**Reusable sealing mat for 96-well plates**

**Who needs it**
- Analytical laboratories that run filled deep-well plates in autosamplers. Open wells evaporate and splash, and single-use covers are thrown away after each run.
- They want a washable mat that stays on while samples are drawn and closes again afterwards.

**Must fit**
- Plates to ANSI/SLAS 1 and 4: 127.76 x 85.48 mm, 8 x 12 wells at 9 mm pitch, grid centred.
- Round wells with mouths 8.25 to 8.35 mm across and level rims.
- 22 gauge sampler needle (0.71 mm), one at a time; also pipette tips about 1 mm across at the end.

**Targets**
- Nothing outside the plate's footprint, at most 2 mm above the rims and 3 mm into the wells.
- Mass: 20 g at most.
- Closed by hand with a bench roller: 60 N at most.
- Removed by a gloved hand, without tools: 10 N at most.
- Needle entry: 2 N at most. The mat stays on as the needle withdraws.
- 40 entries per well.
- Wrong way round must be obvious.

**Environment**
- Watery samples, 70% ethanol, detergent wash.
- Freezer at -20 °C; steam at 121 °C, off the plate.
- Barrier to splashes and vapour; no pressure rating.

**Business**
- 200,000 a year.
- Factory cost €2.00; first tool set under €40,000.
- We make laboratory consumables: plastics and rubber moulding, film converting, machining, printing and packing, with outside toolmakers, metalworkers and compounders.

# The design

**1. What the brief comes down to**

Ninety-six closures must go on together, hold without a clamp and come off at 10 N. Each must also open for a needle and shut again. The hard cases are:
- the tightest well (8.25 mm), for seating, removal and flatness of the closure;
- the loosest well (8.35 mm), for holding on while a needle withdraws;
- a pipette tip, which strains the opening more than a needle does.

**2. Plugs in the wells, on one sheet**

A flat gasket would need a clamp to press it on the rims. Caps around the outside of the wells have no room: neighbouring mouths of 8.35 mm leave only 0.65 mm between them. So each well gets a plug that grips its bore, and one sheet carries all 96 at 9 mm pitch.

Solid plugs of this outline would bring the mat to about 24 g, over the limit, and give the wall nowhere to move. The plugs are therefore cups, open upward. The hollow is 6.5 mm across at the top and leaves a wall of about 0.8 mm at the root and 1.06 mm at the sealing band.

**3. Material: silicone**

Thermoplastic elastomers mould cheaply, but many soften or take a set in 121 °C steam. Silicone serves from -40 to 130 °C and stands water and ethanol. I choose a platinum-cured grade, which leaves no peroxide residues near the samples, of about 50 Shore A and tear-resistant, because every closure will carry a cut.

**4. The fit decides sealing, seating and removal**

- **Interference.** The plug is 8.45 mm across at its band, 0.15 mm over an 8.3 mm well. Held to ±0.05 mm, it has 0.05 to 0.25 mm over the whole range of wells. I estimate that the floor starts to buckle at about 0.3 mm, so there is little room to go tighter.
- **Force.** I estimate 1.45 N of pressing force per plug. With friction of 0.7, a column of eight slides at 8 x 1.45 x 0.7 = 8.1 N.
- **Band below the rim.** The wall narrows by 8 degrees toward the root, to 8.07 mm. Contact is thus at the band, 1.4 mm below the sheet, and the plug doesn't wedge itself out of the mouth.
- **Lead-in.** A 0.8 mm radius leaves a flat end of 6.85 mm, which finds an 8.25 mm mouth even 0.7 mm off centre.
- **Depth.** The plug is 2.2 mm deep. The band is well inside the bore before the sheet lands on the rims and stops the travel.

**5. An opening that closes again**

A plain membrane would have to be pierced, and a pipette tip can't do that cleanly. An open hole wouldn't close. A slit takes no material away, so its lips touch at rest, and the squeeze of the well presses them together.

- **Length: 3 mm.** Its two edges can wrap a round of 2 x 3 / π = 1.9 mm without stretch. A 1.5 mm slit would pass only 0.95 mm, less than the tip's end. The slit stops about 1.7 mm short of the cup's wall.
- **Floor: 0.7 mm, lips: 0.5 mm.** The floor needs thickness to stay flat under the squeeze, while the lips should bend easily. A groove 1 mm wide and 0.1 mm deep in each face thins a band along the slit and beyond its ends. There the bending stiffness falls to (0.5/0.7)³, or 36%. The groove also gives the blade its line.

**6. Getting it off at 10 N**

A straight lift meets all 96 plugs: 96 x 1.45 x 0.7 = 97 N. The sheet must therefore bend, so that one column leaves after another. Each plug is levered out about its far edge, which roughly halves the force to 4 N at the finger.

The sheet is 1 mm thick. At the 2 mm that the brief allows, it would be eight times as stiff and the mat would weigh about 22 g.

The hand needs something to pinch. Tabs beyond the plate would break the footprint, so the sheet is 122 x 80 mm with its tabs inside. A notch at the column 12 end leaves two tabs, each 6 mm long and 16 mm wide before the corner at H12 is cut. A tab bends up more easily than a strip across all 80 mm. Its end lies 7.3 mm from the nearest plug. Three ribs, 0.2 mm high, give grip under the A12 tab.

Both corners on the row H side are cut by 6.5 mm. With the tabs at column 12, they show the mat's direction by eye and by touch.

**7. Compression moulding, then a knife**

Liquid silicone injection would cycle faster. But its tool is dearer, and from a central gate the compound must travel up to 73 mm through a 1 mm web, around 96 core pins. The €40,000 limit decides for compression moulding in a two-plate tool.

What the process asks of the shape:
- The parting lies at the sheet's upper face, so no flash crosses a sealing band.
- The hollows have 2 degrees of draft. The core pins leave first; the wall can then fold inward and strip past the 0.19 mm undercut of its back taper.
- The floors are moulded shut. Pins and pockets never touch, so a little flash at the parting just thickens the floors and the sheet slightly.
- Outline corners have a 0.8 mm radius.
- The tool is made about 2.5% oversize for shrinkage, and the pockets are corrected after first shots to reach ±0.05 mm.

Slits come after all moulding and oven heat, because fresh cuts could knit together again.

**8. Making**

1. Mill the compound, cut it and weigh the charge.
2. Mould at about 170 °C, strip the mat and tear off the flash.
3. Post-cure at about 200 °C for 4 hours.
4. Print the well coordinates on the flat border and cure the ink; the artwork is separate.
5. Cut all 96 slits with a gang of thin blades, the floors backed by a nest.

Bought in: silicone compound, blades, ink and bags. The mat contains no bought part.

**9. Assembly and packing**

1. Nothing is assembled: the mat is one piece.
2. Wash and dry it, and check that every slit opens.
3. Try samples on a reference plate.
4. Pack flat, in tens.

**10. Check against the brief**

| Target | Verdict |
|---|---|
| Footprint and grid | Met: 122 x 80 mm within 127.76 x 85.48 mm, 9 mm pitch, centred |
| 2 mm above rims | Met: 1 mm; 1.2 mm if the ribs rest on the plate |
| 3 mm into wells | Met at rest by estimate: 2.2 mm, about 2.6 mm with the floor's sag in the tightest well. Missed while a needle enters: it dishes the floor by about 1.7 mm, to 3.9 mm, or 2.6 + 1.7 = 4.3 mm in the tightest well. Before release the floor must sit higher inside the plug, by at least 4.3 - 3 = 1.3 mm; the model still has it at the plug's lower end. This may cost squeeze at the band and on the lips, and the mould then fills the space under the floor into which the wall folds, so sample plugs must show the depth under a needle and that they still strip, grip and close |
| 20 g | Met: 12.8 cm³ x 1.15 g/cm³ = 15 g |
| Seating, 60 N | To be tested: about 20 N for the tightest column to enter, up to 50 N to land the sheet |
| Removal, 10 N | To be tested: about 4 N, or 7 N at the tightest fit |
| Needle entry, 2 N | To be tested: about 0.8 N expected |
| Pipette tip, 1 mm | Its end passes the 1.9 mm opening; how far it dishes the floor must be worked out |
| Stays on as needle withdraws | Not shown: 0.3 N of grip against 0.5 N of drag, see below |
| 40 entries | To be tested |
| Direction | Met: cut corners and tabs |
| Temperature, water, ethanol, detergent | Met by the material, good for -40 to 130 °C; but strong alkali attacks it, so the buyer must name the detergent. To be tested: whether the slits still open after steam, and whether the plugs still seal the loosest wells at -20 °C, where silicone shrinks more than a polypropylene plate and can use up the 0.05 mm of squeeze, which must therefore rise |
| Splash and vapour barrier | To be tested: silicone itself also lets vapour through |
| Cost and tooling | Not costed; one piece, hollow plugs and compression moulding serve them. Press cycle, cavity count and tool price must be worked out before release |

Weak spots that stay open:
- In the loosest well a plug grips with only about 0.3 N, while a withdrawing needle drags with about 0.5 N. The sheet must share that load with neighbouring plugs, which isn't shown. The least squeeze must rise from 0.05 to at least 0.074 mm (0.15 x 0.5 / (1.45 x 0.7)), and above the loss at -20 °C, by a larger plug or a closer tolerance.
- ±0.05 mm on the plug is closer than general rubber moulding. First shots must show it in every pocket, or the fit must change.
- A tip pushed in until it is 4 to 5 mm across at the mat loads the slit's ends heavily and may tear them. The buyer must say how deep tips go; the slit or that depth may have to change.
- The tabs end above the plate, so a fingertip must roll one up before pinching it. If trials with gloves fail, it needs a raised edge.
- Chlorinated solvents and alkanes swell silicone; the brief names neither.
- 200,000 a year over 4,000 press hours is 50 mats an hour. The measured press cycle, from loading to stripping, decides how many cavities that takes.

design.py (build123d, millimetres) builds the pieces and their assembly, and ends with product, the parts list, where each made piece names the folder of its shop programs. Its other words: order: each copy with the way it comes from, and how far; show: about six seconds of the product at work; limbs: a latch, tab or flap that bends as part of its piece; yearly: how many are made in a year; spec: the ratings, loads, sizes and flows of such a product.

FILE: design.py
"""Pre-slit silicone sealing mat for 96-well plates with round wells: one moulding."""
from math import radians, tan

from build123d import *


# Well grid to ANSI/SLAS 4: columns 1 to 12 along +x, row A at +y
PITCH, COLUMNS, ROWS = 9, 12, 8

# Sheet, within the 127.76 x 85.48 plate footprint of ANSI/SLAS 1
LENGTH, WIDTH = 122, 80
SHEET_T = 1
CUT_CORNER = 6.5  # at H1 and H12: they mark the side of row H
CORNER_R = 0.8

# A notch in the end beyond column 12 leaves two pull tabs; the one at A12 has ribs underneath
TAB_L, TAB_W = 6, 16
RIBS, RIB_PITCH = 3, 2
RIB_L, RIB_W, RIB_H = 8, 0.8, 0.2
RIB_FROM_END, RIB_FROM_SIDE = 4, 6.5  # to the middle of the ribs

# Plugs for the round mouths of a deep-well plate, 8.25 to 8.35 across (no standard fixes the bore)
WELL_D = 8.3
INTERFERENCE = 0.15  # at the band: it seals and presses the lips together, and the floor doesn't buckle
PLUG_D = WELL_D + INTERFERENCE  # held to 0.05 each way
PLUG_H = 2.2
BACK_TAPER = 8  # narrower at the root, so that it grips below the rim and doesn't creep out
LEAD_IN_R = 0.8
HOLLOW_D = 6.5
HOLLOW_DRAFT = 2
FLOOR_T = 0.7

# A flat groove across both faces of each floor thins the lips and gives the blade its line
GROOVE_L, GROOVE_W, GROOVE_FLAT = 6.2, 1, 0.8
GROOVE_DEPTH = 0.1  # leaves lips of 0.5, and as much against tearing beyond the slit's ends

# The floors are moulded shut. A blade slits them after the cure and takes no rubber away, so the lips touch from tip to tip
SLIT_L = 3
HAIRLINE = 0.002  # a cut has no width: it is drawn so wide at its middle, running out to nothing at both tips

TOP = PLUG_H + SHEET_T
LIP_LOW, LIP_HIGH = GROOVE_DEPTH, FLOOR_T - GROOVE_DEPTH
WELLS = GridLocations(PITCH, PITCH, COLUMNS, ROWS).locations


def outline():
    """The sheet from above, with its cut corners and tabs."""
    with BuildSketch() as plan:
        Rectangle(LENGTH, WIDTH)
        chamfer(plan.vertices().group_by(Axis.Y)[0], CUT_CORNER)
        with Locations((LENGTH / 2, 0)):
            Rectangle(2 * TAB_L, WIDTH - 2 * TAB_W, mode=Mode.SUBTRACT)
        fillet(plan.vertices(), CORNER_R)
    return plan.sketch


def sheet():
    """The web that carries the plugs, with the ribs of its tab."""
    with BuildPart() as web:
        with BuildSketch(Plane.XY.offset(PLUG_H)):
            add(outline())
        extrude(amount=SHEET_T)
        with BuildSketch(Plane.XY.offset(PLUG_H)):
            with Locations((LENGTH / 2 - RIB_FROM_END, WIDTH / 2 - RIB_FROM_SIDE)):
                with GridLocations(RIB_PITCH, 0, RIBS, 1):
                    SlotOverall(RIB_L, RIB_W, rotation=90)
        extrude(amount=-RIB_H)
    return web.part


def channel(length, z0, w0, z1, w1):
    """A room along x with sloping sides: w0 wide at height z0, w1 wide at z1 above it."""
    with BuildPart() as room:
        with BuildSketch(Plane.YZ):
            Polygon((-w0 / 2, z0), (w0 / 2, z0), (w1 / 2, z1), (-w1 / 2, z1), align=None)
        extrude(amount=length / 2, both=True)
    return room.part


def plug():
    """The outside of one plug: back taper, lower groove, and a lead-in whose crest is the sealing band."""
    with BuildPart() as body:
        with BuildSketch():
            Circle(PLUG_D / 2 - LEAD_IN_R + LEAD_IN_R / tan(radians(45 - BACK_TAPER / 2)))
        extrude(amount=PLUG_H, taper=BACK_TAPER)
        fillet(body.edges().sort_by(Axis.Z)[0], LEAD_IN_R)
        add(channel(GROOVE_L, 0, GROOVE_W, LIP_LOW, GROOVE_FLAT), mode=Mode.SUBTRACT)
    return body.part


def hollow():
    """The room in one plug: cup and upper groove."""
    with BuildPart() as room:
        with BuildSketch(Plane.XY.offset(TOP)):
            Circle(HOLLOW_D / 2)
        extrude(amount=FLOOR_T - TOP, taper=HOLLOW_DRAFT)
        add(channel(GROOVE_L, LIP_HIGH, GROOVE_FLAT, FLOOR_T, GROOVE_W))
    return room.part


def slit():
    """The knife cut through one floor."""
    with BuildPart() as cut:
        with BuildSketch():
            Polygon((-SLIT_L / 2, 0), (0, -HAIRLINE / 2), (SLIT_L / 2, 0), (0, HAIRLINE / 2), align=None)
        extrude(amount=FLOOR_T)
    return cut.part


def make_mat():
    with BuildPart() as mat:
        add(sheet())
        with Locations(WELLS):
            add(plug())
            add(hollow(), mode=Mode.SUBTRACT)
            add(slit(), mode=Mode.SUBTRACT)
    return mat.part


if __name__ == "__main__":
    assembly = Compound(children=[
        Location((0, 0, 0)) * make_mat(),  # Mat-1
    ])

PEEL = 180  # degrees: folded right back
TAB_END = [LENGTH / 2, (WIDTH - TAB_W) / 2, PLUG_H + SHEET_T / 2]
A1 = [-PITCH * (COLUMNS - 1) / 2, PITCH * (ROWS - 1) / 2, LIP_HIGH]
PLUG_PRESS, FRICTION = 1.45, 0.7  # N of one plug against its well; dry silicone on polypropylene
COLUMN_GRIP = ROWS * PLUG_PRESS * FRICTION  # N to slide one column of plugs straight in or out
COLUMN_PEEL = COLUMN_GRIP / 2  # N at the tab: the sheet levers each plug out about its far edge
HANGING = 0.15  # N, the weight of the whole mat
# The columns let go one after another, 12 first, each as the peel advances by one pitch
PEEL_CURVE = [[0, 0]] + [[(column + part) * PITCH, newtons + HANGING * (column + 1) / COLUMNS]
                         for column in range(COLUMNS) for part, newtons in ((0.6, COLUMN_PEEL), (1, 0))]

product = {
    "name": "Pre-slit silicone 96-well sealing mat",
    "yearly": 200000,
    # The finish is bare, unpigmented silicone; the printed well letters and numbers are left off
    "pieces": {"Mat": {"folder": "mat", "material": "silicone", "finish": "#dedcdc translucent plastic"}},
    "limbs": [{"name": "peel", "of": "Mat-1", "box": [[0, -WIDTH, -1], [LENGTH, WIDTH, TOP + 1]],
               "at": [0, 0, TOP], "axis": [0, -1, 0], "range": [0, PEEL]}],
    "order": [{"put": ["Mat-1"]}],
    "show": [{"move": {"peel": 150}, "seconds": 3}, {"move": {"peel": 0}, "seconds": 3}],
    "spec": {
        "size": [LENGTH, WIDTH, TOP], "grams": 15,
        "mates": [["Mat-1", "wells 96"]],  # the grid only; the distances from the edges are the plate's
        "wetted": ["Mat-1"], "meets": ["water", "ethanol", "autoclave"], "range_c": [-40, 130],
        # Where "hold" names the mat, the hand holds the plate in which its plugs are seated
        "acts": [
            {"act": "thin pick", "mate": "stack of mats", "from": 0, "to": 50, "grip": "Mat-1", "at": TAB_END,
             "by": ["weight", "tack of the silicone"], "curve": [[0, 0], [3, 0.4], [10, HANGING], [50, HANGING]], "source": "weight worked, tack estimated"},
            {"act": "lower the mat onto the plate", "joint": "peel", "from": 90, "to": 0, "grip": "Mat-1", "at": TAB_END, "hold": "Mat-1",
             "by": ["peel"], "curve": [[90, -0.02], [0, -0.035]], "source": "worked"},
            {"act": "press the plugs home, column by column", "mate": "96-well plate", "from": 0, "to": PLUG_H, "grip": "Mat-1", "at": [PITCH / 2, 0, TOP],
             "by": ["squeeze and friction of the plugs in the wells", "the sheet landing on the well rims"],
             "curve": [[0, 0], [LEAD_IN_R / 2, 0], [LEAD_IN_R, 1.5 * COLUMN_GRIP], [1.5 * LEAD_IN_R, COLUMN_GRIP], [PLUG_H - 0.1, COLUMN_GRIP], [PLUG_H, 50]],
             "source": "sliding worked, entry and end estimated"},
            {"act": "needle in", "mate": "22 gauge needle", "from": 0, "to": 5, "at": A1, "hold": "Mat-1",
             "by": ["bending and friction of the lips"], "curve": [[0, 0], [1, 0.2], [2, 0.8], [2.5, 0.5], [5, 0.5]], "source": "bending worked, friction estimated"},
            {"act": "needle out", "mate": "22 gauge needle", "from": 5, "to": 0, "at": A1, "hold": "Mat-1",
             "by": ["friction of the lips"], "curve": [[5, 0], [4.5, 0.5], [0.5, 0.5], [0, 0]], "source": "estimated"},
            {"act": "seal peel", "mate": "96-well plate", "from": 0, "to": COLUMNS * PITCH, "grip": "Mat-1", "at": TAB_END,
             "by": ["friction of one column of plugs at a time", "weight"], "curve": PEEL_CURVE, "source": "peaks worked, their shape estimated"},
        ],
    },
}
